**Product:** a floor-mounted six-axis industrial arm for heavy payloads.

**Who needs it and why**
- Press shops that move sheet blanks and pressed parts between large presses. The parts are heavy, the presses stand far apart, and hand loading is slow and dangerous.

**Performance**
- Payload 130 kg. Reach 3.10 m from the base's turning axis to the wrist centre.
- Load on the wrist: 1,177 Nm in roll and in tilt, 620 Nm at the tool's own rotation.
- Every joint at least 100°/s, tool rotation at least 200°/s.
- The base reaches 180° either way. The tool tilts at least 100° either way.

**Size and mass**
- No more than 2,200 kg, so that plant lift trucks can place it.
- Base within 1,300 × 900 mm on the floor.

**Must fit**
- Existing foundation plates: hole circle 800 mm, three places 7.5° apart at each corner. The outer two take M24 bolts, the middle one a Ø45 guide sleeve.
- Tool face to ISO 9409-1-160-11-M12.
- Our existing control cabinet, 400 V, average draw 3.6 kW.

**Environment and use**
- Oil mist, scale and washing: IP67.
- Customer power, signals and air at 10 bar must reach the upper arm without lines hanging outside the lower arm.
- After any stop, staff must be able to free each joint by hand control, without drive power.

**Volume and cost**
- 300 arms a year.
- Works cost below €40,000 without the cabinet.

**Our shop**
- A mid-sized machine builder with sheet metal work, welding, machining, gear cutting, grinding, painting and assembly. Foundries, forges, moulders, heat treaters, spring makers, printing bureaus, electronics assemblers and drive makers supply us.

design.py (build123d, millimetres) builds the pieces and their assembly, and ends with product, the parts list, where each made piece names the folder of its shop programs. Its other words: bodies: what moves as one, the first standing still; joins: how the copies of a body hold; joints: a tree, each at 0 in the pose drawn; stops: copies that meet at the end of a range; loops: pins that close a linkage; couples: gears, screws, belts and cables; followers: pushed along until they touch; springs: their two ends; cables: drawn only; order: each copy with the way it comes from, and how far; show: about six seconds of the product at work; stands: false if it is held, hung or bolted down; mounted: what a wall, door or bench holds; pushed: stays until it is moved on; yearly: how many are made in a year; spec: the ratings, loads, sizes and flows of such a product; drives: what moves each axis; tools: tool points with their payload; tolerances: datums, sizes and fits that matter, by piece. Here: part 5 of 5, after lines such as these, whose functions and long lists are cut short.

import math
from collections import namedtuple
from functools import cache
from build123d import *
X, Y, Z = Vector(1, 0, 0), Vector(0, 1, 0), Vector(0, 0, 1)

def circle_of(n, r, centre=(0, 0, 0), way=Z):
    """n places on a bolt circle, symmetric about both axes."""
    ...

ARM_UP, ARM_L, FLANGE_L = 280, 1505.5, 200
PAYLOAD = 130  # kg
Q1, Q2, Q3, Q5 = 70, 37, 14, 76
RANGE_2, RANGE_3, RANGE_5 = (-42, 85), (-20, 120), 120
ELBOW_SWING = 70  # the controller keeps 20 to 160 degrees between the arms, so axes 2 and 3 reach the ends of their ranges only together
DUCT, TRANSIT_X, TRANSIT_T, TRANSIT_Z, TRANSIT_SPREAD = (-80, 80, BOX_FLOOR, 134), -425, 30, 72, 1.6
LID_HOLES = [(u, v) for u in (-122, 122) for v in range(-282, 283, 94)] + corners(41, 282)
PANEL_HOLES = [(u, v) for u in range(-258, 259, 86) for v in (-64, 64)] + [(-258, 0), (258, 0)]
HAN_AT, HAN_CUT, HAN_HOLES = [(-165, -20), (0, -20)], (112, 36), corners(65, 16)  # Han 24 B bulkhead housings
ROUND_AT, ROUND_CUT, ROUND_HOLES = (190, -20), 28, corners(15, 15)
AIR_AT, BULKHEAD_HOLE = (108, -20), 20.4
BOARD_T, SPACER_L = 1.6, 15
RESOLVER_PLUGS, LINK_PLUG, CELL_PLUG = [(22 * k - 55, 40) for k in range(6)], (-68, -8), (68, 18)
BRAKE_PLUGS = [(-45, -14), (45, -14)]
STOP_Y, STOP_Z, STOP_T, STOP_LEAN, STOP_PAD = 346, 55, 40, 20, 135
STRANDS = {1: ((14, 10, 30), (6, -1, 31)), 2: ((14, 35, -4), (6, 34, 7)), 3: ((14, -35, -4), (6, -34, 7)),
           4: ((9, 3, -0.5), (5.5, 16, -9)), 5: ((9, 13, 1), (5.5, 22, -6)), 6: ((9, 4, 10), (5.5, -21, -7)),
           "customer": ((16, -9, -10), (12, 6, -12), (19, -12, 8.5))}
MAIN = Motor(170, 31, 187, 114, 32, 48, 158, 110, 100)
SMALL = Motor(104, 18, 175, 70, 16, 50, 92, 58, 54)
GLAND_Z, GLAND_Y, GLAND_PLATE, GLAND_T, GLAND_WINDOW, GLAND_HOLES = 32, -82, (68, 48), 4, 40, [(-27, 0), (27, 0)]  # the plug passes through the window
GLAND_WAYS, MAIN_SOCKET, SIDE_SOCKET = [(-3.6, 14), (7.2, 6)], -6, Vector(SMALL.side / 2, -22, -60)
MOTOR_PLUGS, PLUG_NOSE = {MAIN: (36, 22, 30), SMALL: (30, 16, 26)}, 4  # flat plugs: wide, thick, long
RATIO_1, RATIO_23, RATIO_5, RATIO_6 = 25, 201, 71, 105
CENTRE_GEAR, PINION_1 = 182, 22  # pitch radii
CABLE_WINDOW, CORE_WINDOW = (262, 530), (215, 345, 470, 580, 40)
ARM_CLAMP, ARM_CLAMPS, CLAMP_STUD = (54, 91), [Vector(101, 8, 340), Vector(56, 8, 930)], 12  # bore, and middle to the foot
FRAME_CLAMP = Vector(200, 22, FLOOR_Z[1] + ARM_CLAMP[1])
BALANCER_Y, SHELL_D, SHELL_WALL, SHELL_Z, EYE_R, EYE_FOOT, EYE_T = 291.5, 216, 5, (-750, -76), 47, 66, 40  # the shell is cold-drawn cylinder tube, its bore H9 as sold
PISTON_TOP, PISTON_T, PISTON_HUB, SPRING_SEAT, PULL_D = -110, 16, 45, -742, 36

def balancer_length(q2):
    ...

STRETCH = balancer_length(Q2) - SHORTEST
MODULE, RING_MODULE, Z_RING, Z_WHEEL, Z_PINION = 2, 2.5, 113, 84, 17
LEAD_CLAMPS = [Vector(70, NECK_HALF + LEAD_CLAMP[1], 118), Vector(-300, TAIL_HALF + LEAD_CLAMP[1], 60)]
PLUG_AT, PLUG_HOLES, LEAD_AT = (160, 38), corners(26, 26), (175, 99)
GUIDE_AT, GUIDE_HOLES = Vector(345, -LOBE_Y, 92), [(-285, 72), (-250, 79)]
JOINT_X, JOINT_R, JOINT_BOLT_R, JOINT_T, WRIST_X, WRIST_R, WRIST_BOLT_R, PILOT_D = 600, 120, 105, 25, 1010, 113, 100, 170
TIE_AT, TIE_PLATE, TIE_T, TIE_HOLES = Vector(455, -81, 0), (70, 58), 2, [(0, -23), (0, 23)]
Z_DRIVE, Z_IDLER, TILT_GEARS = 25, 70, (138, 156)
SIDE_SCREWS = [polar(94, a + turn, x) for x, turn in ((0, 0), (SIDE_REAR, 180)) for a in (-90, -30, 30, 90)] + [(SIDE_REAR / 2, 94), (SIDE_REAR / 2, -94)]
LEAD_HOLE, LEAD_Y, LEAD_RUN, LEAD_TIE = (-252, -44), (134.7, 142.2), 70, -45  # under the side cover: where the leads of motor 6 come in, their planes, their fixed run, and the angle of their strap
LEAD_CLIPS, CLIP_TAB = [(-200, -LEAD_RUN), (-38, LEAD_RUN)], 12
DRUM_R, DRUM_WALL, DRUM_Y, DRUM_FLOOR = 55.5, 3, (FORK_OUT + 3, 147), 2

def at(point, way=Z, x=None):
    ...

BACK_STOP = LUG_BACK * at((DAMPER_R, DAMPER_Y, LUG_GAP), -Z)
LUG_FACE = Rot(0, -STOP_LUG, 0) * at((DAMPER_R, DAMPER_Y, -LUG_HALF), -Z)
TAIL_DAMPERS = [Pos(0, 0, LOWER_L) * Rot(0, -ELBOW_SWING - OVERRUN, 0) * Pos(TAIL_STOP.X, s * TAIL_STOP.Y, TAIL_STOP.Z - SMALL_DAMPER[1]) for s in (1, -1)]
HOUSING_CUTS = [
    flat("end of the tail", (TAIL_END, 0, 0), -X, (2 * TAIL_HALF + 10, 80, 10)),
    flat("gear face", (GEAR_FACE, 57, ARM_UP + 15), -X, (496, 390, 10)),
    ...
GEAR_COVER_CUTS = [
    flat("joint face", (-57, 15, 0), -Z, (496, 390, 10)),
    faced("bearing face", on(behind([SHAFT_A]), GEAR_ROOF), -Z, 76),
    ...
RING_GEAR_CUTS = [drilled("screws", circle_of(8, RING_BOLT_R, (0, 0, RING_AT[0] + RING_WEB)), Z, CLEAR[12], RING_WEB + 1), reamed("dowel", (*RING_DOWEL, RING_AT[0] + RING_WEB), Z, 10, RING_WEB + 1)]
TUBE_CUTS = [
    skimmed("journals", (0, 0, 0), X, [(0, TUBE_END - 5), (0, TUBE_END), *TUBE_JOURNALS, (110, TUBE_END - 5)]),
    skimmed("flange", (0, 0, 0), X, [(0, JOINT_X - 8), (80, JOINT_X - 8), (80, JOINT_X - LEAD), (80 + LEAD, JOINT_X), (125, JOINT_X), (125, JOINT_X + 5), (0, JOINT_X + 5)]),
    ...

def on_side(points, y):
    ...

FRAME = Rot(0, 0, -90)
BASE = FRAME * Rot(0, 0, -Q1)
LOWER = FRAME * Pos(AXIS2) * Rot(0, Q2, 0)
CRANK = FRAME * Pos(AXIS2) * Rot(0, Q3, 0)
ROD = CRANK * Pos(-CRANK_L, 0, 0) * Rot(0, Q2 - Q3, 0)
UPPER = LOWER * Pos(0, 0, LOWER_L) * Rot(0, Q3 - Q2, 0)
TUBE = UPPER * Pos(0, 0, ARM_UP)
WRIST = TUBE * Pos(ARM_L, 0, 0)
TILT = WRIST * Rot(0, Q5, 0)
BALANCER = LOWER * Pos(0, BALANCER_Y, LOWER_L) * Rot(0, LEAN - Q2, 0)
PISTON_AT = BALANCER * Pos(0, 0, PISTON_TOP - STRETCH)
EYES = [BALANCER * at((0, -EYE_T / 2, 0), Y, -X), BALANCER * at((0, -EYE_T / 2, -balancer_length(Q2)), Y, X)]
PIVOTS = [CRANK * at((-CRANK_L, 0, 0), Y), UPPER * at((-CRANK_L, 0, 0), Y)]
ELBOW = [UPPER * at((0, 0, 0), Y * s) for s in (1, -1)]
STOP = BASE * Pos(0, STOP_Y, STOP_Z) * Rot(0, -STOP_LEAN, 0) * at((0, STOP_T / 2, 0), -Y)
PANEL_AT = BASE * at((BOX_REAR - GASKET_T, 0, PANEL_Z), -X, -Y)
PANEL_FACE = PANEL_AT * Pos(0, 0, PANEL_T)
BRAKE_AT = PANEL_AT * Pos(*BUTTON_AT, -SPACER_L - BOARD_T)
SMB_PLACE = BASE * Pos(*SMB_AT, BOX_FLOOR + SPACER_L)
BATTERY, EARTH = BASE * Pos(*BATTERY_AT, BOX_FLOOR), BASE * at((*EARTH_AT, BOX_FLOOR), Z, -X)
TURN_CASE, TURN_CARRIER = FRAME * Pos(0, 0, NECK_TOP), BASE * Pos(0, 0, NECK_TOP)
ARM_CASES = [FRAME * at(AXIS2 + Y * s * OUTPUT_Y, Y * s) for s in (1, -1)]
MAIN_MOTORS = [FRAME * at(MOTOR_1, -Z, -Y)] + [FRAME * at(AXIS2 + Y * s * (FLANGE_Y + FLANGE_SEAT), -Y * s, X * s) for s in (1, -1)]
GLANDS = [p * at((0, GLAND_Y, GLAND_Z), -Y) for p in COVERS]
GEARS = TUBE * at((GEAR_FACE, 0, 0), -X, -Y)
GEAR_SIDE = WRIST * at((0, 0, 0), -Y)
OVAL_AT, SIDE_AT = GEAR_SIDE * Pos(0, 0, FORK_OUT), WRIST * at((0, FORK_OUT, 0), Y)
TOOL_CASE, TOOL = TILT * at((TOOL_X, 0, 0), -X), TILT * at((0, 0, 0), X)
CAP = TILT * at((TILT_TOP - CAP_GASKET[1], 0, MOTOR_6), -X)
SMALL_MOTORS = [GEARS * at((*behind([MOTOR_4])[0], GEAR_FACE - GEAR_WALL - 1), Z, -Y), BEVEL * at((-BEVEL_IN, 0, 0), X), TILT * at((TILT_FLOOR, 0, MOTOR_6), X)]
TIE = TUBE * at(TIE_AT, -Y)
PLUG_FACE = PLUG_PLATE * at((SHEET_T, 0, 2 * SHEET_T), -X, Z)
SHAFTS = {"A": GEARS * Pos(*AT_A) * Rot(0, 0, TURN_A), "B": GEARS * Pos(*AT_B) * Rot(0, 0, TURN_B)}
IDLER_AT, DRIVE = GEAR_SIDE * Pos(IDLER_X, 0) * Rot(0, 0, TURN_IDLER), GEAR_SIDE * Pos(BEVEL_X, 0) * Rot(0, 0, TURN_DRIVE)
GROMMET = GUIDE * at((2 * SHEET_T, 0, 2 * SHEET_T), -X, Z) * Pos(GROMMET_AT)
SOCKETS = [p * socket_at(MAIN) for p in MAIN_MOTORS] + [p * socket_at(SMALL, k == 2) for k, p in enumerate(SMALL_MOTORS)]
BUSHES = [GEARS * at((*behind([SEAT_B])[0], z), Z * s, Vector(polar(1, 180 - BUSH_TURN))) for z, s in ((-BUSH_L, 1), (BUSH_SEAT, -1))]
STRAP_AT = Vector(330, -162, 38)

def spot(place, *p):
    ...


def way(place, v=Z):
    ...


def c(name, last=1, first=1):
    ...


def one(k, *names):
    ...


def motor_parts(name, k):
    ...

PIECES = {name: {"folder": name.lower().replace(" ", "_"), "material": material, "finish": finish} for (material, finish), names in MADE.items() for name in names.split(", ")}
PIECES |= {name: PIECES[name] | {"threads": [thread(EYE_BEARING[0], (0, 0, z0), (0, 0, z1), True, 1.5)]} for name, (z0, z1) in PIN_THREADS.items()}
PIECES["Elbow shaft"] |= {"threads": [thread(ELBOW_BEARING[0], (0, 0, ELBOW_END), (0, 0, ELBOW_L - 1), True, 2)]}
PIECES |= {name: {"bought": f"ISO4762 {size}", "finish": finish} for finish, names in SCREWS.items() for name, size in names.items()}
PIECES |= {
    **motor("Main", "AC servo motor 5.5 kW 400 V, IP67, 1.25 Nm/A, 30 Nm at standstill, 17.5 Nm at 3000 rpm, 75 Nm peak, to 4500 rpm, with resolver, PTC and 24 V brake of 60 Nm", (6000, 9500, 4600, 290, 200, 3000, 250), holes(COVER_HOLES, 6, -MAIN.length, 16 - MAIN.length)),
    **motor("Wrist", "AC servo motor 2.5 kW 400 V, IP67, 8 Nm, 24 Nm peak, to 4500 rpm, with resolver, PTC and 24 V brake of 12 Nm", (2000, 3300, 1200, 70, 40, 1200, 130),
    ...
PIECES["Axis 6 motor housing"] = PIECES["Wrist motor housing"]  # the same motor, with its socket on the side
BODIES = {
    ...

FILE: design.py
    "rotor 3": ["Main rotor-3", "Shoulder input gear-2"],
    "lower arm": [*one(1, "Lower arm", "Shoulder carrier", "Cross roller outer", "Elbow seal", "Elbow cap", "Damper", "Carrier outer O-ring", "Carrier inner O-ring"), *c("Carrier bolt", 12), "Damper-4", *c("Small damper", 2),
                  *c("Harness clamp", 2), *c("Elbow bearing outer", 2), *c("Ear seal", 2)],
    "crank": [*one(2, "Shoulder carrier", "Carrier outer O-ring", "Carrier inner O-ring"), "Damper-3", *c("Carrier bolt", 24, 13), *one(1, "Crank", "Crank shim", "Cross roller inner", "Rod bearing inner", "Rod pin", "Rod sleeve", "Rod screw")],
    "rod": ["Parallel rod-1", *c("Rod bearing outer", 2), *c("Rod circlip", 2), *c("Rod seal", 2), *c("Small rod seal", 2)],
    "upper arm": [*one(1, "Arm housing", "Hanger shaft", "Elbow shaft", "Eye bearing inner", "Lock nut", "Plug bracket", "Cable guide", "Customer plug", "Front bearing outer", "Rear bearing outer",
                       "Tube seal", "Gear cover", "Gear cover O-ring", "Sleeve seal", "Grommet", "Wrist motor O-ring"), *one(2, "Rod bearing inner", "Rod pin", "Rod sleeve", "Rod screw", "Hose fitting", "Fitting nut"),
                  *one(1, "Elbow nut", "Datum plate", "Datum plate screw"), "Bulkhead O-ring-2", *c("Bush O-ring", 2), *c("Bush screw", 6),
                  *c("Plug nut", 4), *c("Eccentric bush", 2), *c("Lead clamp", 2), "Wrist motor plug-1", "Hose strap-1", *c("Elbow bearing inner", 2), *c("Elbow screw", 2), *c("Bracket screw", 4), *c("Plug screw", 4),
                  *c("Pinion bearing outer", 4), *one(1, "Cover dowel", "Cover diamond pin"), *c("Gear cover screw", 9), *c("Oil plug", 6, 5), *motor_parts("Wrist", 1), *c("Wrist motor screw", 4)],
    "balancer": one(1, "Balancer shell", "Balancer head", "Balancer foot", "Balancer eye", "Eye bearing outer", "Circlip", "Eye screw", "Guide bush", "Outer spring", "Inner spring", "Rod wiper", "Breather") + c("Balancer plug", 2),
    "pull rod": [*one(1, "Pull rod", "Piston", "Piston screw", "Eye stud", "Guide ring"), *one(2, "Balancer eye", "Eye bearing outer", "Circlip")],
    "tube": [*one(1, "Arm tube", "Front bearing inner", "Rear bearing inner", "Ring gear", "Cable sleeve", "Arm extender", "Wrist housing", "Bevel gearbox case", "Idler pin", "Axis 5 reducer case", "Wrist cover",
                  "Support bearing outer", "Side cover", "Tie plate", "Tube shim", "Bevel gearbox O-ring", "Axis 5 O-ring", "Wrist cover O-ring", "Side cover O-ring", "Idler bearing inner", "Pin circlip"),
             *c("Tie plate screw", 2), *c("Ring gear screw", 8), "Ring gear diamond pin-1", *c("Flange dowel", 2), *c("Extender screw", 8), *c("Wrist screw", 8), *motor_parts("Wrist", 2), *c("Wrist motor screw", 8, 5), "Wrist motor plug-2", "Ring gear O-ring-1",
             *c("Bevel gearbox screw", 4), *c("Gearbox screw seal", 4), "Wrist motor O-ring-2", *c("Axis 5 main bearing", 2), *c("Axis 5 case screw", 12), *c("Wrist cover screw", 10), *c("Oil plug", 8, 7), *c("Side cover screw", len(SIDE_SCREWS)),
             *c("Lead clip", 2), *c("Clip screw", 2)],
    "second shaft": [*one(1, "Second pinion shaft", "Second gear wheel", "Second wheel key"), "Pinion bearing inner-2", "Pinion bearing inner-4"],
    "first shaft": [*one(1, "First pinion shaft", "Gear wheel", "Wheel key", "Pinion bearing inner"), "Pinion bearing inner-3"],
    "rotor 4": one(1, "Wrist rotor", "Motor pinion", "Shaft end washer", "Shaft end screw"),
    "tilt housing": [*one(1, "Tilt housing", "Axis 5 carrier", "Support bearing inner", "Trunnion", "Tilt cap", "Axis 6 reducer case", "Axis 6 O-ring"), *c("Axis 5 carrier bolt", 12), *c("Cap screw", 4), *c("Axis 6 main bearing", 2),
                     *c("Axis 6 case screw", 24), *motor_parts("Wrist", 3), *c("Axis 6 motor screw", 4), *one(3, "Wrist motor O-ring", "Wrist motor plug"), *one(1, "Tilt outer O-ring", "Tilt inner O-ring", "Cap gasket"), "Oil plug-9",
                     *c("Trunnion screw", 6), "Lead drum-1", *c("Drum sleeve", 2), *c("Drum washer", 2), *c("Drum screw", 2)],
    "tilt wheel": one(1, "Tilt wheel", "Axis 5 input shaft"),
    "idler": one(1, "Idler", "Idler bearing outer", "Idler circlip"),
    "drive pinion": one(1, "Drive pinion", "Pinion key", "Pinion screw", "Bevel output gear"),
    "rotor 5": ["Wrist rotor-2", "Bevel input gear-1"],
    "tool flange": [*one(1, "Tool flange", "Axis 6 carrier"), *c("Tool flange screw", 8), *c("Flange spring pin", 2)],
    "rotor 6": ["Wrist rotor-3", "Axis 6 input gear-1", *one(2, "Shaft end washer", "Shaft end screw")],
}

PRESSED = {
    "Base-1": one(1, "Stop pin", "Cable transit"),
    "Frame-1": ["Cable tube seal-1", *c("Frame pin", 2)], "Axis 1 centre gear-1": ["Centre bearing inner-1"],
    "Hanger shaft-1": ["Elbow bearing inner-1"],
    "Main rotor-1": ["Axis 1 pinion-1"], "Main rotor-2": ["Shoulder input gear-1"], "Main rotor-3": ["Shoulder input gear-2"],
    "Lower arm-1": [*one(1, "Elbow seal", "Elbow cap"), *c("Elbow bearing outer", 2), *c("Ear seal", 2)],
    "Crank-1": one(1, "Cross roller inner", "Rod pin", "Rod sleeve"),
    "Parallel rod-1": c("Rod bearing outer", 2) + c("Rod seal", 2) + c("Small rod seal", 2),
    "Balancer eye-1": ["Eye bearing outer-1"], "Balancer eye-2": ["Eye bearing outer-2"], "Balancer foot-1": one(1, "Guide bush", "Rod wiper"),
    "Arm housing-1": [*one(1, "Front bearing outer", "Rear bearing outer", "Tube seal", "Pinion bearing outer", "Hanger shaft", "Elbow shaft"), *one(2, "Rod pin", "Rod sleeve"), *one(1, "Cover dowel", "Cover diamond pin")],
    "Gear cover-1": ["Sleeve seal-1", "Pinion bearing outer-3"],
    "Eccentric bush-1": ["Pinion bearing outer-2"], "Eccentric bush-2": ["Pinion bearing outer-4"],
    "Arm tube-1": one(1, "Front bearing inner", "Rear bearing inner", "Ring gear diamond pin", "Flange dowel"),
    "Ring gear-1": ["Cable sleeve-1"],
    "First pinion shaft-1": [*one(1, "Gear wheel", "Pinion bearing inner"), "Pinion bearing inner-3"],
    "Second pinion shaft-1": ["Second gear wheel-1", "Pinion bearing inner-2", "Pinion bearing inner-4"],
    "Arm extender-1": ["Flange dowel-2"],
    "Wrist housing-1": ["Idler pin-1"],
    "Idler-1": ["Idler bearing outer-1"],
    "Axis 6 carrier-1": c("Flange spring pin", 2), "Tilt wheel-1": ["Axis 5 input shaft-1"],
    "Trunnion-1": ["Support bearing inner-1"],
}
JOINS = [[a, b, "press"] for a, others in PRESSED.items() for b in others]  # gears and large rings are warmed and shrunk on, with no force through a motor's bearings
JOINS += [["Balancer shell-1", end, "weld"] for end in one(1, "Balancer head", "Balancer foot")]  # MAG butt seams, the head's with the springs held in a press
JOINS += [[*pair, "snap"] for k in (1, 2) for pair in (one(k, "Circlip", "Balancer eye"), (f"Rod circlip-{k}", "Parallel rod-1"))]
JOINS += [[*one(1, *pair), "snap"] for pair in (("Idler circlip", "Idler"), ("Pin circlip", "Idler pin"), ("Grommet", "Cable guide"))]
JOINS += [[f"{name} motor plug-{k}", motor_parts(name, k)[0], "snap"] for name in ("Main", "Wrist") for k in (1, 2, 3)]
JOINS += [[b, "Brake release board-1", "solder"] for b in c("Brake button", 6)]
JOINS += [[*one(1, "Edge guard", "Harness bracket"), "clamp"]]


def hinge(name, on, moves, place, axis=Z, limits=None, **more):
    return {"name": name, "type": "hinge", "on": on, "moves": moves, "at": spot(place), "axis": way(place, axis)} | ({"range": list(limits)} if limits else {}) | more


def spins(body, on, place):
    return hinge(body, on, body, place)


JOINTS = [
    hinge("axis 1", "base", "frame", TURN_CASE, Z, (-180 - Q1, 180 - Q1)),
    hinge("axis 2", "frame", "lower arm", LOWER, Y, [q - Q2 for q in RANGE_2], after={"axis 3": 6}),
    hinge("axis 3", "frame", "crank", CRANK, Y, [q - Q3 for q in RANGE_3], after={"axis 2": 13}),
    hinge("elbow", "lower arm", "upper arm", UPPER, Y, (Q2 - Q3 - ELBOW_SWING, Q2 - Q3 + ELBOW_SWING)),
    hinge("rod pivot", "crank", "rod", ROD, Y),
    hinge("balancer pivot", "upper arm", "balancer", BALANCER, Y),
    {"name": "balancer stroke", "type": "slide", "on": "balancer", "moves": "pull rod", "at": spot(PISTON_AT), "axis": way(BALANCER, -Z), "range": [-STRETCH, balancer_length(RANGE_2[1]) - balancer_length(Q2)]},
    hinge("axis 4", "upper arm", "tube", TUBE, X, (-300, 300)),
    hinge("axis 5", "tube", "tilt housing", WRIST, Y, (-RANGE_5 - Q5, RANGE_5 - Q5)),
    hinge("axis 6", "tilt housing", "tool flange", TOOL, Z, (-360, 360)),
    hinge("stop lever", "base", "stop lever", STOP, -Z, (0, 2 * STOP_LEAN)),
    spins("centre gear", "frame", TURN_CASE),
    *[spins(f"rotor {k + 1}", "frame", p) for k, p in enumerate(MAIN_MOTORS)],
    spins("second shaft", "upper arm", SHAFTS["B"]), spins("first shaft", "upper arm", SHAFTS["A"]), spins("rotor 4", "upper arm", SMALL_MOTORS[0]),
    spins("tilt wheel", "tube", GEAR_SIDE), spins("idler", "tube", IDLER_AT), spins("drive pinion", "tube", DRIVE), spins("rotor 5", "tube", SMALL_MOTORS[1]),
    spins("rotor 6", "tilt housing", SMALL_MOTORS[2]),
]


def couple(follows, drive, ratio, a, b, **more):
    return {"follows": follows, "drive": drive, "ratio": ratio, "between": [a, b]} | more


COUPLES = [
    couple("centre gear", "axis 1", RATIO_1, "Axis 1 centre gear-1", "Axis 1 carrier-1", unit=True),
    couple("rotor 1", "centre gear", CENTRE_GEAR / PINION_1, "Axis 1 pinion-1", "Axis 1 centre gear-1", unit=True),
    couple("rotor 2", "axis 2", -RATIO_23, "Shoulder input gear-1", "Shoulder carrier-1", unit=True),
    couple("rotor 3", "axis 3", RATIO_23, "Shoulder input gear-2", "Shoulder carrier-2", unit=True),
    couple("second shaft", "axis 4", Z_RING / Z_PINION, "Second pinion shaft-1", "Ring gear-1"),
    couple("first shaft", "second shaft", -Z_WHEEL / Z_PINION, "First pinion shaft-1", "Second gear wheel-1"),
    couple("rotor 4", "first shaft", -Z_WHEEL / Z_PINION, "Motor pinion-1", "Gear wheel-1"),
    couple("tilt wheel", "axis 5", -RATIO_5, "Axis 5 input shaft-1", "Axis 5 carrier-1", unit=True),
    couple("idler", "tilt wheel", -1, "Idler-1", "Tilt wheel-1"),
    couple("drive pinion", "idler", -Z_IDLER / Z_DRIVE, "Drive pinion-1", "Idler-1"),
    couple("rotor 5", "drive pinion", 1, "Bevel input gear-1", "Bevel output gear-1", unit=True),
    couple("rotor 6", "axis 6", RATIO_6, "Axis 6 input gear-1", "Axis 6 carrier-1", unit=True),
]


def drive(axis, name, k, torque, ratio, efficiency, speed, gearing):
    """Rated and peak torque are the motor's, or the gearing's if that bears less: the drive limits the current to it."""
    rated, peak = (min(round(t * ratio * efficiency, -1), most) for t, most in zip(torque, gearing))
    return {"joint": f"axis {axis}", "by": one(k, f"{name} stator", f"{name} rotor"), "rated": rated, "peak": peak, "speed": speed, "brake": True}


# Weight and payload ask up to 8.7 kNm of axis 2; the balancer leaves 4.8 at most to its drive. Through the parallelogram, axis 3 carries 4.0 at most.
MAIN_TORQUE, WRIST_TORQUE = (30, 75), (8, 24)
DRIVES = [
    drive(1, "Main", 1, MAIN_TORQUE, RATIO_1 * CENTRE_GEAR / PINION_1, 0.8, 110, (4900, 12250)),
    *[drive(k, "Main", k, MAIN_TORQUE, RATIO_23, 0.85, 130, (5390, 13470)) for k in (2, 3)],
    drive(4, "Wrist", 1, WRIST_TORQUE, Z_RING * Z_WHEEL**2 / Z_PINION**3, 0.94, 150, (1210, 2400)),
    drive(5, "Wrist", 2, WRIST_TORQUE, RATIO_5 * Z_IDLER / Z_DRIVE, 0.78, 120, (1220, 3060)),
    drive(6, "Wrist", 3, WRIST_TORQUE, RATIO_6, 0.8, 240, (780, 1960)),
]


def put(copies, place=None, v=Z, travel=80):
    return {"put": [copies] if isinstance(copies, str) else copies} | ({"from": way(place, v), "travel": travel} if place else {})


def along(copies, place, *moves):
    return put(copies) | {"path": [way(place, v) for v in moves]}


def group(name, *steps):
    return {"group": name, "steps": list(steps)}


def rings(name, k=1):
    return one(k, f"{name} outer", f"{name} inner")


def whole_motor(name, k):
    return motor_parts(name, k) + [f"{name} rotor-{k}"]


def main_motor_steps(k):
    """The plug is passed through gland window and cover, and latched in the open; then the cover slides down its leads."""
    place = MAIN_MOTORS[k - 1]
    return [put(f"Motor O-ring-{k}", place, -Z, 60), put(whole_motor("Main", k), place, -Z, 90), put(c("Motor screw", 4 * k, 4 * k - 3), place, -Z, 230), put(f"Motor cover O-ring-{k}", place, -Z, 70),
            put(f"Main motor plug-{k}", GLANDS[k - 1], Z, 20), put(f"Motor cover-{k}", place, -Z, 60), put(c("Motor cover screw", 4 * k, 4 * k - 3), place, -Z),
            put(f"Cable gland-{k}", GLANDS[k - 1], Z, 20), put(c("Gland screw", 2 * k, 2 * k - 1), GLANDS[k - 1], Z, 20)]


def shoulder_steps(k):
    place = ARM_CASES[k - 1]
    return [put(one(k, "Carrier outer O-ring", "Carrier inner O-ring"), place, Z, 160),
            put(one(k, "Shoulder reducer case", "Shoulder carrier", "Shoulder input gear") + c("Shoulder main bearing", 2 * k, 2 * k - 1), place, Z, 160), put(c("Carrier bolt", 12 * k, 12 * k - 11), place, Z, 170),
            put(f"Flange O-ring-{k}", place, Z, 20), put(f"Shoulder flange-{k}", place, Z, 40), put(c("Shoulder screw", 24 * k, 24 * k - 23), place), put(c("Oil plug", 2 * k, 2 * k - 1), place, Z, 20), *main_motor_steps(k + 1)]


def shaft_group(name, key, wheel, place, k):
    """Both inner rings are pressed on at the bench, with the shaft's other end on the anvil."""
    return group(name, put(f"{name}-1"), put(f"{key}-1", place, X, 20), put(f"{wheel}-1", place, -Z, 70),
                 put(f"Pinion bearing inner-{k}", place, -Z, 30), put(f"Pinion bearing inner-{k + 2}", place, Z, 30))


def bush_steps(k):
    return [group(f"bush {k}", put(f"Eccentric bush-{k}"), put(f"Pinion bearing outer-{2 * k}", BUSHES[k - 1], Z, 30)),
            *[put(copies, BUSHES[k - 1], -Z, 40) for copies in (f"Bush O-ring-{k}", f"@bush {k}", c("Bush screw", 3 * k, 3 * k - 2))]]


def from_the_side(name, place, points, move):
    """Screws that are brought in sideways, and then driven."""
    return [along(f"{name}-{k + 1}", place, move, (p - move * p.dot(move) / move.dot(move)).normalized() * 450) for k, p in enumerate(map(Vector, points))]


# The main motors' input gears go onto their shafts first and come in with the motors; they are listed with their reducers, which they are sold with
# The tube's tapered roller bearings go in ring by ring; they are listed whole
ORDER = [
    group("base", put("Base-1"), put(one(1, "Stop plate", "Sync plate"), BASE), put(c("Stop plate screw", 2) + c("Sync plate screw", 2), BASE), put("Stop lever-1", STOP, Y, 130), put("Stop pin-1", BASE, Y, 110)),
    group("axis 1 reducer", put([*one(1, "Axis 1 reducer case", "Axis 1 carrier", "Axis 1 centre gear", "Axis 1 pinion"), *c("Axis 1 main bearing", 2)]), put(rings("Centre bearing"), FRAME, Z, 30)),
    group("stand", put("Frame-1"), put("Axis 1 O-ring-1", FRAME, -Z, 20), put("@axis 1 reducer", FRAME, -Z, 160), put(c("Frame screw", 24), FRAME, -Z),
          put("Oil plug-11", FRAME, -X, 20), put("Cable tube O-ring-1", FRAME, -Z, 20), put("Cable tube-1", FRAME, -Z, 260), put("@base", FRAME, -Z, 160), put(c("Base bolt", 16), FRAME, -Z, 230)),
    put("@stand"),
    *[along(c(name, last, last - 3), BASE, Z * 125, Y * s * 500) for name in ("Floor washer", "Floor bolt") for s, last in ((1, 4), (-1, 8))],
    put("Cable tube seal-1", FRAME, Z, 40), put("Oil plug-10", FRAME, Z, 20), put("Frame pin-1", FRAME, Y, 60), put("Frame pin-2", FRAME, -Y, 60), put("Harness bracket-1", FRAME), put(c("Harness screw", 2), FRAME),
    put(["Edge guard-1", "Harness clamp-3"], FRAME, Z, 20), *main_motor_steps(1),
    group("crank", put("Crank-1"), put("Damper-3", CRANK, -Z, 20), put("Crank shim-1", CRANK, Y, 40), put(rings("Cross roller"), CRANK, Y, 40)),
    group("lower arm", put("Lower arm-1"), put("Damper-1", LOWER * LUG_FACE, Z, 20), put("Damper-4", LOWER, -X, 20), put(c("Small damper", 2), LOWER * TAIL_DAMPERS[0], Z, 20),
          along("Harness clamp-1", LOWER, -Y * 66, -Z * 320, X * 200), along("Harness clamp-2", LOWER, -Y * 50, Vector(-90, 0, 450)), put("@crank", LOWER, -Y, 260)),
    put("@lower arm", FRAME, X.rotate(Axis.Y, -38), 900), put("Damper-2", FRAME * BACK_STOP, Z, 20),
    *shoulder_steps(1), *shoulder_steps(2),
    shaft_group("First pinion shaft", "Wheel key", "Gear wheel", SHAFTS["A"], 1), shaft_group("Second pinion shaft", "Second wheel key", "Second gear wheel", SHAFTS["B"], 2),
    group("gear cover", put("Gear cover-1"), put("Pinion bearing outer-3", GEARS, -Z, 130)),
    group("motor 4", put(whole_motor("Wrist", 1)), put("Motor pinion-1", GEARS, Z, 60), put("Shaft end washer-1", GEARS, Z, 20), put("Shaft end screw-1", GEARS, Z, 30)),
    group("upper arm", put("Arm housing-1"), put(rings("Front bearing"), TUBE, X), put("Tube seal-1", TUBE, X, 30), put("Arm tube-1", TUBE, X, 530), put(rings("Rear bearing"), GEARS, Z, 100),
          put("Tube shim-1", GEARS, Z, 60), put("Wrist motor O-ring-1", TUBE, X, 20), put("@motor 4", TUBE, X, 70), put(c("Wrist motor screw", 4), TUBE, X, 200), put("Wrist motor plug-1", TUBE, X, 20), *bush_steps(1),
          put("Pinion bearing outer-1", GEARS, Z, 70),
          put("@First pinion shaft", GEARS, Z, 70), put("@Second pinion shaft", GEARS, Z, 130),
          put(one(1, "Ring gear diamond pin", "Ring gear O-ring"), GEARS, Z, 20), put("Ring gear-1", GEARS, Z, 110), put(c("Ring gear screw", 8), GEARS, Z, 60), put("Cable sleeve-1", GEARS, Z, 50), put(one(1, "Cover dowel", "Cover diamond pin"), GEARS, Z, 20),
          put("Gear cover O-ring-1", GEARS, Z, 130),
          put("@gear cover", GEARS, Z, 130), put(c("Lead clamp", 2), UPPER, Y, 20), put(c("Gear cover screw", 9), GEARS, Z, 130), *bush_steps(2), put("Sleeve seal-1", GEARS, Z, 30), put(c("Oil plug", 6, 5), GEARS, Z, 20)),
    put("@upper arm", LOWER, Z, 200),
    group("hanger", put("Hanger shaft-1"), put("Elbow bearing inner-1", ELBOW[0], -Z, 110)),

    put("Ear seal-1", ELBOW[0], Z, 50), put("Elbow bearing outer-1", ELBOW[0], Z, 40), put("@hanger", ELBOW[0], Z, 110), put("Elbow screw-1", ELBOW[0], Z, 270),
    put("Elbow shaft-1", ELBOW[1], Z, 110), put("Elbow screw-2", ELBOW[1], Z, 110), put("Ear seal-2", ELBOW[1], Z, 50), put("Elbow bearing outer-2", ELBOW[1], Z, 40), put("Elbow bearing inner-2", ELBOW[1], Z, 40),
    put("Elbow nut-1", ELBOW[1], Z, 20), put("Elbow seal-1", ELBOW[0], Z, 180), put("Elbow cap-1", ELBOW[1], Z, 20),
    group("rod", put("Parallel rod-1"), put(c("Small rod seal", 2), ROD, Y, 70), put(rings("Rod bearing", 1), ROD, Y, 50), put(rings("Rod bearing", 2), ROD, Y, 50), put(c("Rod circlip", 2), ROD, Y, 30),
          put(c("Rod seal", 2), ROD, Y, 30)),
    put("@rod", UPPER, -X, 150), put(c("Rod pin", 2), ROD, Y, 130), put(c("Rod sleeve", 2), ROD, -Y, 90), put(c("Rod screw", 2), ROD, -Y, 70),
    group("piston", put("Pull rod-1"), put("Piston-1", BALANCER, Z, 20), put("Piston screw-1", BALANCER), put("Guide ring-1") | {"in_place": "opened"}),
    group("head", put("Balancer head-1"), put("Balancer eye-1", BALANCER, Z, 20), put("Eye screw-1", BALANCER, -Z, 60)),
    group("balancer", put("Balancer shell-1"), put("Balancer foot-1", BALANCER, -Z, 30), put("Guide bush-1", BALANCER, Z, 700), put("Outer spring-1", BALANCER, Z, 660), put("Inner spring-1", BALANCER, Z, 660),
          put("@piston", BALANCER, Z, 920), put("@head", BALANCER, Z, 50), put(one(1, "Rod wiper", "Breather"), BALANCER, -Z, 260), put(c("Balancer plug", 2), BALANCER, Z, 20),
          put("Eye stud-1", BALANCER, -Z, 40), put("Balancer eye-2", BALANCER, -Z, 40), put(rings("Eye bearing", 1), BALANCER, Y, 40), put(rings("Eye bearing", 2), BALANCER, Y, 40),
          put(c("Circlip", 2), BALANCER, Y, 20)),
    put("@balancer", BALANCER, Y, 130), put(c("Lock nut", 2), BALANCER, Y, 30),
    group("tilt", put("Tilt housing-1"), put("Wrist motor O-ring-3", TILT, -X, 180), put(whole_motor("Wrist", 3), TILT, -X, 230), put(c("Axis 6 motor screw", 4), TILT, -X, 200),
          put("Cap gasket-1", CAP, Z, 30), put("Tilt cap-1", CAP, Z, 30), put(c("Cap screw", 4), CAP, Z, 50),
          put("Axis 6 input gear-1", TILT, X, 60), put("Shaft end washer-2", TILT, X, 20), put("Shaft end screw-2", TILT, X, 30), put("Axis 6 O-ring-1", TILT, X, 20),
          put([*one(1, "Axis 6 reducer case", "Axis 6 carrier"), *c("Axis 6 main bearing", 2)], TILT, X), put(c("Axis 6 case screw", 24), TILT, X, 70), put(c("Flange spring pin", 2), TILT, X, 20),
          put("Tool flange-1", TILT, X, 20), put(c("Tool flange screw", 8), TILT, X), put("Oil plug-9", TILT, Z, 30)),
    group("angle drive", put(one(1, "Bevel gearbox case", "Bevel input gear", "Bevel output gear")), put("Wrist motor O-ring-2", WRIST, -X, 20), put(whole_motor("Wrist", 2), WRIST, -X, 60),
          put(c("Wrist motor screw", 8, 5), WRIST, -X, 200), put("Bevel gearbox O-ring-1", GEAR_SIDE, Z, 20)),
    group("pinion", put("Drive pinion-1"), put("Pinion key-1", DRIVE, X, 20)),
    group("idler", put("Idler-1"), put(rings("Idler bearing"), GEAR_SIDE, Z, 20), put("Idler circlip-1", GEAR_SIDE, Z, 20)),
    group("trunnion", put("Trunnion-1"), put(rings("Support bearing"), SIDE_AT, -Z)),
    group("wrist", put("Wrist housing-1"), along("@angle drive", WRIST, Y * 16, -X * 330), put(c("Gearbox screw seal", 4), GEAR_SIDE, Z, 20), put(c("Bevel gearbox screw", 4), GEAR_SIDE), put("@tilt", WRIST, X, 300),
          put(one(1, "Axis 5 O-ring", "Tilt outer O-ring", "Tilt inner O-ring"), GEAR_SIDE),
          put([*one(1, "Axis 5 reducer case", "Axis 5 carrier", "Axis 5 input shaft"), *c("Axis 5 main bearing", 2)], GEAR_SIDE), put(c("Axis 5 case screw", 12), GEAR_SIDE, Z, 40), put(c("Axis 5 carrier bolt", 12), GEAR_SIDE),
          put("@trunnion", SIDE_AT), put(c("Trunnion screw", 6), SIDE_AT), put("Wrist motor plug-3", SIDE_AT, Z, 90), put(["Lead drum-1", *c("Lead clip", 2)], SIDE_AT, Z, 20),
          put(c("Drum sleeve", 2), SIDE_AT, Z, 20), put(c("Drum washer", 2), SIDE_AT, Z, 20), put(c("Drum screw", 2) + c("Clip screw", 2), SIDE_AT, Z, 40),
          put("Wrist motor plug-2", WRIST, -X, 30), put("Tilt wheel-1", GEAR_SIDE, Z, 30), put("Idler pin-1", GEAR_SIDE, Z, 60), put("@idler", GEAR_SIDE, Z, 30), put("Pin circlip-1", GEAR_SIDE, Z, 20),
          put("@pinion", GEAR_SIDE, Z, 130), put("Pinion screw-1", GEAR_SIDE, Z, 140), put("Wrist cover O-ring-1", GEAR_SIDE, Z, 50), put("Side cover O-ring-1", SIDE_AT, Z, 20),
          put("Wrist cover-1", GEAR_SIDE, Z, 50), put(c("Wrist cover screw", 10), GEAR_SIDE, Z, 60), put(c("Oil plug", 8, 7), GEAR_SIDE, Z, 20), put("Side cover-1", SIDE_AT, Z, 20), put(c("Side cover screw", len(SIDE_SCREWS)), SIDE_AT, Z, 50)),
    put("Flange dowel-1", TUBE, X, 20), put("Arm extender-1", TUBE, X, 30), *from_the_side("Extender screw", TUBE * at((0, 0, 0), -X), circle_of(8, JOINT_BOLT_R), Z * 44),
    put("Flange dowel-2", TUBE, X, 20), put("@wrist", TUBE, X, 30), *from_the_side("Wrist screw", TUBE * at((0, 0, 0), -X), circle_of(8, WRIST_BOLT_R), Z * 60), put("Tie plate-1", TIE), put(c("Tie plate screw", 2), TIE),
    put(one(1, "Plug bracket", "Cable guide", "Datum plate"), UPPER, -Y, 60), put(c("Bracket screw", 4) + ["Datum plate screw-1"], UPPER, -Y, 30), put("Bulkhead O-ring-2", PLUG_FACE, Z, 20),
    put(["Customer plug-1", "Hose fitting-2"], PLUG_FACE, Z, 30), put(c("Plug screw", 4), PLUG_FACE, Z, 20), put("Fitting nut-2", PLUG_FACE, -Z, 20),
    put(c("Plug nut", 4), PLUG_FACE, -Z, 20), put("Grommet-1", GROMMET, Z, 20), put("Hose strap-1") | {"in_place": "wound"}, along("Cable transit-1", BASE, -X * 90, Z * 200),
    put(c("Board spacer", 10, 7), BASE, Z, 200), put("Measurement board-1", BASE, Z, 200), put(c("Board screw", 10, 7), BASE, Z, 200), put("Battery pack-1", BASE, Z, 200), put(c("Battery screw", 2), BASE, Z, 200),
    put("Earth lug-1", BASE, Z, 200), put("Earth screw-1", BASE, Z, 200),
    group("plate", put("Connector plate-1"), put("Bulkhead O-ring-1", PANEL_AT, Z, 20), put(one(1, "Motor power socket", "Customer socket", "Measurement socket", "Hose fitting"), PANEL_AT, Z, 30), put("Fitting nut-1", PANEL_AT, -Z, 20), put(c("Socket screw", 12), PANEL_AT, Z, 40),
          put("Brake sign-1", PANEL_AT, Z, 20), put(c("Sign screw", 2), PANEL_AT, Z, 20), put(c("Brake button", 6), PANEL_AT, Z, 30), put(c("Button nut", 6), PANEL_AT, -Z, 30), put(c("Board spacer", 6), PANEL_AT, -Z, 20), put("Brake release board-1", PANEL_AT, -Z, 30), put(c("Board screw", 6), PANEL_AT, -Z, 20)),
    put("Plate gasket-1", PANEL_AT), put(c("Gasket stop", len(LID_HOLES + PANEL_HOLES), len(LID_HOLES) + 1), PANEL_AT), put("@plate", PANEL_AT, Z, 100), put(c("Plate screw", len(PANEL_HOLES)), PANEL_AT),
    *[put(copies, BASE, Z, 30) for copies in ("Lid gasket-1", c("Gasket stop", len(LID_HOLES)), "Box lid-1", c("Lid screw", len(LID_HOLES)))],
]


def station(body, place, point, heading, across=Y):
    """A cross-section of the harness: u runs along across, v along heading x across."""
    heading = Vector(heading).normalized()
    return body, place * at(point, heading, (across - heading * across.dot(heading)).normalized())


def through(stations, u=0, v=0):
    return [[body, spot(place, u, v, 0), way(place)] for body, place in stations]


def cable(d, finish, *runs):
    return {"d": d, "finish": finish, "through": [point for run in runs for point in run]}


def course(body, place, rows):
    return [station(body, place, *row) for row in rows]


TRANSIT = course("base", BASE, [((x, 0, TRANSIT_Z), X) for x in (TRANSIT_X - 3, TRANSIT_X + TRANSIT_T + 3)])
RISER = course("base", BASE, [((-120, 0, 88), X), ((0, 0, 208), Z)]) + course("frame", FRAME, [((0, 0, 462), Z)])
# From the clamp on the frame to the first in the lower arm, 745 mm of the bundle hang free in the arm's open foot and pass through axis 2, so that their way is as long in every pose.
# Pulled taut at -43 degrees they would need 680; they bend to R75 at the least, at +86. The harness bracket only keeps the bight off the frame's front wall.
TRUNK = (course("frame", FRAME, [((84, 8, 546), (1, 0.18, 0)), (FRAME_CLAMP, X), ((322, 20, 572), (1, 0, 1.15))])
         + course("lower arm", LOWER, [((-6, 14, 28), (0.07, 0, 1)), (ARM_CLAMPS[0], Z), ((84, 8, 640), (-0.08, 0, 1)), (ARM_CLAMPS[1], (-0.05, 0, 1)), ((14, -18, 1140), (-0.15, 0, 1))])
         + course("upper arm", UPPER, [((2, -14, -10), (0.38, 0, 0.92)), ((140, -6, 98), X)]))
SLACK = course("upper arm", UPPER, [((330, 8, 90), X), ((530, 5, 84), X), ((590, 52, 112), (0, 0.87, 0.5), -X), ((520, 98, 140), -X, -Y), ((280, 112, 126), -X, -Y), (LEAD_CLAMPS[0], -X, -Y)])
TO_WRIST = (course("upper arm", UPPER, [((-110, 122, 100), (-1, 0, -0.2), -Y), (LEAD_CLAMPS[1], -X, -Y), ((-420, 104, 74), (-1, 0, 0.25), -Y), ((-525, 52, 180), (0, -0.45, 0.9), -Y), ((-430, 0, ARM_UP), X, -Y)])
            + course("tube", TUBE, [((-200, 0, 0), X, -Y), ((TIE_AT.X, -52, 0), X, -Y), ((880, 40, 0), X, -Y)]))
SHOULDER_LOOP = [((70, 62, 532), (1, 0.4, 0), Z), ((CABLE_WINDOW[0], 195, 520), Y, Z), ((CABLE_WINDOW[0], 300, 520), (0, 1, -0.2), Z), ((282, 425, 464), Y, Z), ((298, 552, 610), (0, 0.12, 1), -Y)]
# Under the side cover the leads of motor 6 lie still along the wall, from one clip round the front to the other. From there they run back in a greased loop of R65 and onto the drum, in one layer at R60.
# Through its 240 degrees axis 5 winds on 251 mm, from a wrap of 15 degrees to 255, and the loop's middle travels from x = -174 to -48. They are robot cable for 6 diameters
WIND_R = DRUM_R + STRANDS[6][0][0] / 2
LOOP_R = (LEAD_RUN + WIND_R) / 2
LOOP_AT = (LEAD_CLIPS[1][0] - 10 - WIND_R * math.radians(Q5 + RANGE_5) / 2, LEAD_RUN - LOOP_R)
TURN_IN_R = 28  # behind their strap the leads no longer flex
INTO_TRUNNION = [[((-14, 136, 31), (-0.27, -0.1, -0.96)), ((-15, 119, 4.5), (0.24, -0.83, -0.5))], [((-14.5, 143.5, 29), (-0.2, -0.1, -1)), ((-11.5, 125.5, 0.5), (0.4, -0.8, -0.47))]]
POWER, SIGNAL = "#e8591a rubber", "black rubber"
IN_LOOP = {4: ((-5, -9), (4, -12)), 5: ((-6, 2), (4, -4)), 6: ((4, 6), (11, -1))}


def up_the_riser(u, v):
    return through(TRANSIT, TRANSIT_SPREAD * u, TRANSIT_SPREAD * v) + through(RISER, u, v)


def from_socket(at_panel, depth, u=0, v=0):
    return through([station("base", PANEL_FACE, (at_panel[0] + u, at_panel[1] + v, -depth), -Z)])


def at_plug(point, heading):
    return through([station("base", SMB_PLACE, (*point, BOARD_T + 7), heading)])


def wrist_loop(k):
    """From the wrist's body to the mouth of the trunnion; k is 0 for power and 1 for the resolver."""
    y, lift = LEAD_Y[k], LEAD_Y[k] - LEAD_Y[0]
    arc = lambda body, place, r, angles: [station(body, place * Rot(0, a, 0), (r, y, 0), Z) for a in angles]
    first, second = on_side(LEAD_CLIPS, y)
    inward = TILT * Rot(0, LEAD_TIE - 14, 0) * Pos(WIND_R - TURN_IN_R, 0, 0)
    return [*course("tube", WRIST, [((-480, 62, 10 + lift), (1, 0.1, 0)), ((-310, 66 + lift, -32), (1, 0.3, -0.3)), ((-258 - lift / 2, 114 + lift, -54), (0.65, 0.7, -0.35)), (first, X)]),
            *arc("tube", WRIST, LEAD_RUN + 1, range(90, -91, -45)), station("tube", WRIST, second, -X),
            *arc("tube", WRIST * Pos(LOOP_AT[0], 0, LOOP_AT[1]), LOOP_R, range(-90, -271, -45)), *arc("tube", WRIST, WIND_R, [90, 60]),
            *arc("tilt housing", TILT, WIND_R, [LEAD_TIE]), *arc("tilt housing", inward, TURN_IN_R, [0, -45]), *course("tilt housing", TILT, INTO_TRUNNION[k])]


def to_motor(axis, k):
    """From the top of the riser to the socket of a motor; k is 0 for power and 1 for the resolver."""
    if axis < 4:
        s, u = (1, 1, -1)[axis - 1], GLAND_WAYS[k][0]
        rows = [((-8, 32, 560), (0.5, 0.6, 0.8), -X), ((40, 104, 630), (0, 0.8, 0.7), -X)] if axis == 1 else [(Vector(p[0], s * p[1], p[2]), Vector(h) - Y * Vector(h).Y * (1 - s), a - Y * a.Y * (1 - s)) for p, h, a in SHOULDER_LOOP]
        return through(course("frame", FRAME, rows), -u) + through(course("frame", GLANDS[axis - 1], [((u, 0, z), -Z) for z in (30, GLAND_Y - MAIN_SOCKET + MOTOR_PLUGS[MAIN][2])]))
    step, body = (-4, 5)[k], ("upper arm", "tube", "tilt housing")[axis - 4]
    run = through(TRUNK, *STRANDS[axis][k][1:]) + through(SLACK + (TO_WRIST if axis > 4 else []), *IN_LOOP[axis][k])
    if axis == 6:
        run += through(wrist_loop(k))
    return run + through([station(body, SOCKETS[axis - 1], (0, 0, MOTOR_PLUGS[SMALL][2]), -Z, X)], step)


def motor_cables(axis):
    (power, *p), (signal, *s) = STRANDS[axis]
    plug = RESOLVER_PLUGS[axis - 1]
    over = through([station("base", SMB_PLACE, (plug[0] + 12, plug[1] + 60, 66), (0.3, 1, 0), X)])
    return [cable(power, POWER, from_socket(HAN_AT[0], 16, 16 * axis - 62), up_the_riser(*p), to_motor(axis, 0)),
            cable(signal, POWER if axis in (2, 3) else SIGNAL, at_plug(plug, Z), over, up_the_riser(*s), to_motor(axis, 1))]


def customer_line(k, start, v):
    d, *strand = STRANDS["customer"][k]
    out = course("upper arm", UPPER, [((330, -12, 92), X, Z), ((425, -78, 92), -Y, Z), ((GUIDE_AT.X + 5, -142, GUIDE_AT.Z), -X, Z), ((160, -180, 44), (-1, -0.35, 0), Z), ((0, -250, 90), (-1, -0.25, 0.4), Z)])
    return cable(d, SIGNAL, from_socket(HAN_AT[1], 16, start), up_the_riser(*strand), through(TRUNK, *strand), through(out + [station("upper arm", PLUG_FACE, (*PLUG_AT, z), -Z, -Y) for z in (125, 100)], v))


HOSE_D, *HOSE_AT = STRANDS["customer"][2]  # the air hose, 12.5 inside, stands among the cables
HOSE = course("upper arm", UPPER, [((310, -20, 56), (1, 0, -0.15)), ((410, -90, 42), -Y, Z), (STRAP_AT, -X), ((140, -205, 10), (-1, -0.3, 0)), ((-60, -270, 36), (-1, -0.15, 0.25))])

# Rails, all from the cabinet, which is left out; its two stop chains open the drives' contactors and the controller's six brake lines.
#   Motor power: six drives, 400 V three-phase, through the motor power socket (40 A a pin, lasting). Axes 1 to 3: 24 A, 60 A for a second, 4 x 4 mm2. Axes 4 to 6: 6 A, 18 A peak, 4 x 1 mm2.
#     At 130 degrees a second a main motor induces 330 V, and 30 Nm take 13.7 kW of the drive's 16.6 kVA for the length of a move; 5.5 kW is what it bears without pause.
#   Earth: 6 mm2 from the same socket to the screw on a bare spot in the base's box, and one core of each power cable.
#   Brakes: six switched lines of 24 V, from the same socket to the brake release board (J1), and back (J2) into one pair of each power cable; 0.9 A for axes 1 to 3, 0.6 A for axes 4 to 6. Another pair reads the PTCs.
#   Brake buttons: 24 V of their own (J1.1, J1.8), fused at 5 A and taken ahead of the stop chains, so that they work after any stop. With the cabinet off or away, a 24 V supply goes on the same two pins of the socket.
#   Measurement: 24 V, 0.3 A, and RS-485, from the measurement socket to the measurement board (J7). The board excites the six resolvers (J1 to J6), and reads each 8000 times a second.
#   Battery: 7.2 V to the measurement board (J8), which counts the turns while the power is off.
#   Customer lines: 600 V 16 A, 50 V 1 A, and air at 16 bar, from the connector plate to the plug bracket on the arm housing.
# The leads run in five clamps and two clips, are strapped to the tie plate and the lead drum, and end in keyed plugs; those straps and the plugs in the base are left out
CABLES = [
    *[lead for axis in range(1, 7) for lead in motor_cables(axis)],
    customer_line(0, -12, -6), customer_line(1, 12, 8),
    cable(HOSE_D, POWER, from_socket(AIR_AT, 14), up_the_riser(*HOSE_AT), through(TRUNK, *HOSE_AT), through(HOSE + [station("upper arm", PLUG_FACE, (*LEAD_AT, 26), -Z)])),
    cable(7, SIGNAL, from_socket(ROUND_AT, 14), at_plug(LINK_PLUG, -Z)),
    cable(5, "#9ab52a rubber", from_socket(HAN_AT[0], 16, -50, 11), through([station("base", EARTH, (26, 0, 3.5), -X)])),
    cable(4, "red rubber", through([station("base", BATTERY, (36, 0, 26), X), station("base", BATTERY, (72, -45, 52), -Y, X)]), at_plug(CELL_PLUG, -Z)),
    *[cable(8, SIGNAL, through([station("base", BRAKE_AT, (*p, -8), -Z), station("base", PANEL_FACE, (-40, 30 + 10 * k, -90 - 30 * k), -X)]), [[b, p, [-v for v in h]] for b, p, h in from_socket(HAN_AT[0], 16, 46, 14 * k - 7)])
      for k, p in enumerate(BRAKE_PLUGS)],
]

FIT_ZONE, SCREW_ZONE = 0.05, 0.2  # position tolerances of pin holes and pilots, and of the threads round a motor's pilot


def located(cuts, *names):
    """The holes of machined features, each held to its position."""
    return {"features": [{"at": spot(Pos(p - cut.way * cut.depth / 2)), "d": cut.d, "position": SCREW_ZONE if cut.kind == "tap" else FIT_ZONE} for cut in cuts if cut.name in names for p in cut.places]}


TOLERANCES = {
    "Arm housing": located(HOUSING_CUTS, "cover dowels", "motor pilot", "motor screws"),
    "Gear cover": located(GEAR_COVER_CUTS, "dowels"),
    "Arm tube": located(TUBE_CUTS, "ring gear dowel"),
    "Ring gear": located(RING_GEAR_CUTS, "dowel"),
}

product = {
    "name": "IRB 6660-130/3.1 six-axis industrial robot",
    "yearly": 300,
    "pieces": PIECES,
    "bodies": BODIES,
    "joins": JOINS,
    "joints": JOINTS,
    "loops": [{"between": ["rod", "upper arm"], "at": spot(PIVOTS[1]), "axis": way(UPPER, Y)},
              {"between": ["pull rod", "frame"], "at": spot(EYES[1], 0, 0, EYE_T / 2), "axis": way(FRAME, Y)}],
    "stops": [{"joint": "stop lever", "at": angle, "between": ["Stop lever-1", "Base-1"]} for angle in (0, 2 * STOP_LEAN)],
    "followers": [{"joint": "stop lever", "between": ["Stop lever-1", "Frame-1"], "pushed": True}],
    "couples": COUPLES,
    "drives": DRIVES,
    "springs": [{"copy": f"{name} spring-1", "from": ["balancer", spot(BALANCER, 0, 0, SPRING_SEAT)], "to": ["pull rod", spot(PISTON_AT, 0, 0, -PISTON_T)]} for name in ("Outer", "Inner")],
    "tools": [{"on": "Tool flange-1", "at": spot(TOOL, 0, 0, FLANGE_L), "payload_kg": PAYLOAD}],
    "cables": CABLES,
    "tolerances": TOLERANCES,
    "order": ORDER,
    "show": [{"move": {"axis 2": 22, "axis 3": -4, "axis 5": 4}, "seconds": 1.2},
             {"move": {"axis 2": -45, "axis 3": -16, "axis 5": 16}, "seconds": 1.3},
             {"move": {"axis 1": -100, "axis 4": 90, "axis 5": -110, "axis 6": 180}, "seconds": 1.6},
             {"move": {"axis 2": 5, "axis 3": 22, "axis 4": 0, "axis 5": -22, "axis 6": 360}, "seconds": 1.3},
             {"move": {"axis 1": 0, "axis 2": 0, "axis 3": 0, "axis 5": 0, "axis 6": 0}, "seconds": 1.6}],
    "stands": False,
    "mounted": ["Base-1", *c("Floor bolt", 8)],
    "spec": {"grams": 1910000, "volts": 400, "watts": 3600, "ip": 67, "mates": [["Tool flange-1", "PCD 160"]],
             "loads": [{"on": "Tool flange-1", "newtons": round(9.81 * PAYLOAD), "way": [0, 0, -1]}, *[{"joint": f"axis {k}", "newton_metres": t} for k, t in ((4, 1177), (5, 1177), (6, 620))]]},
}
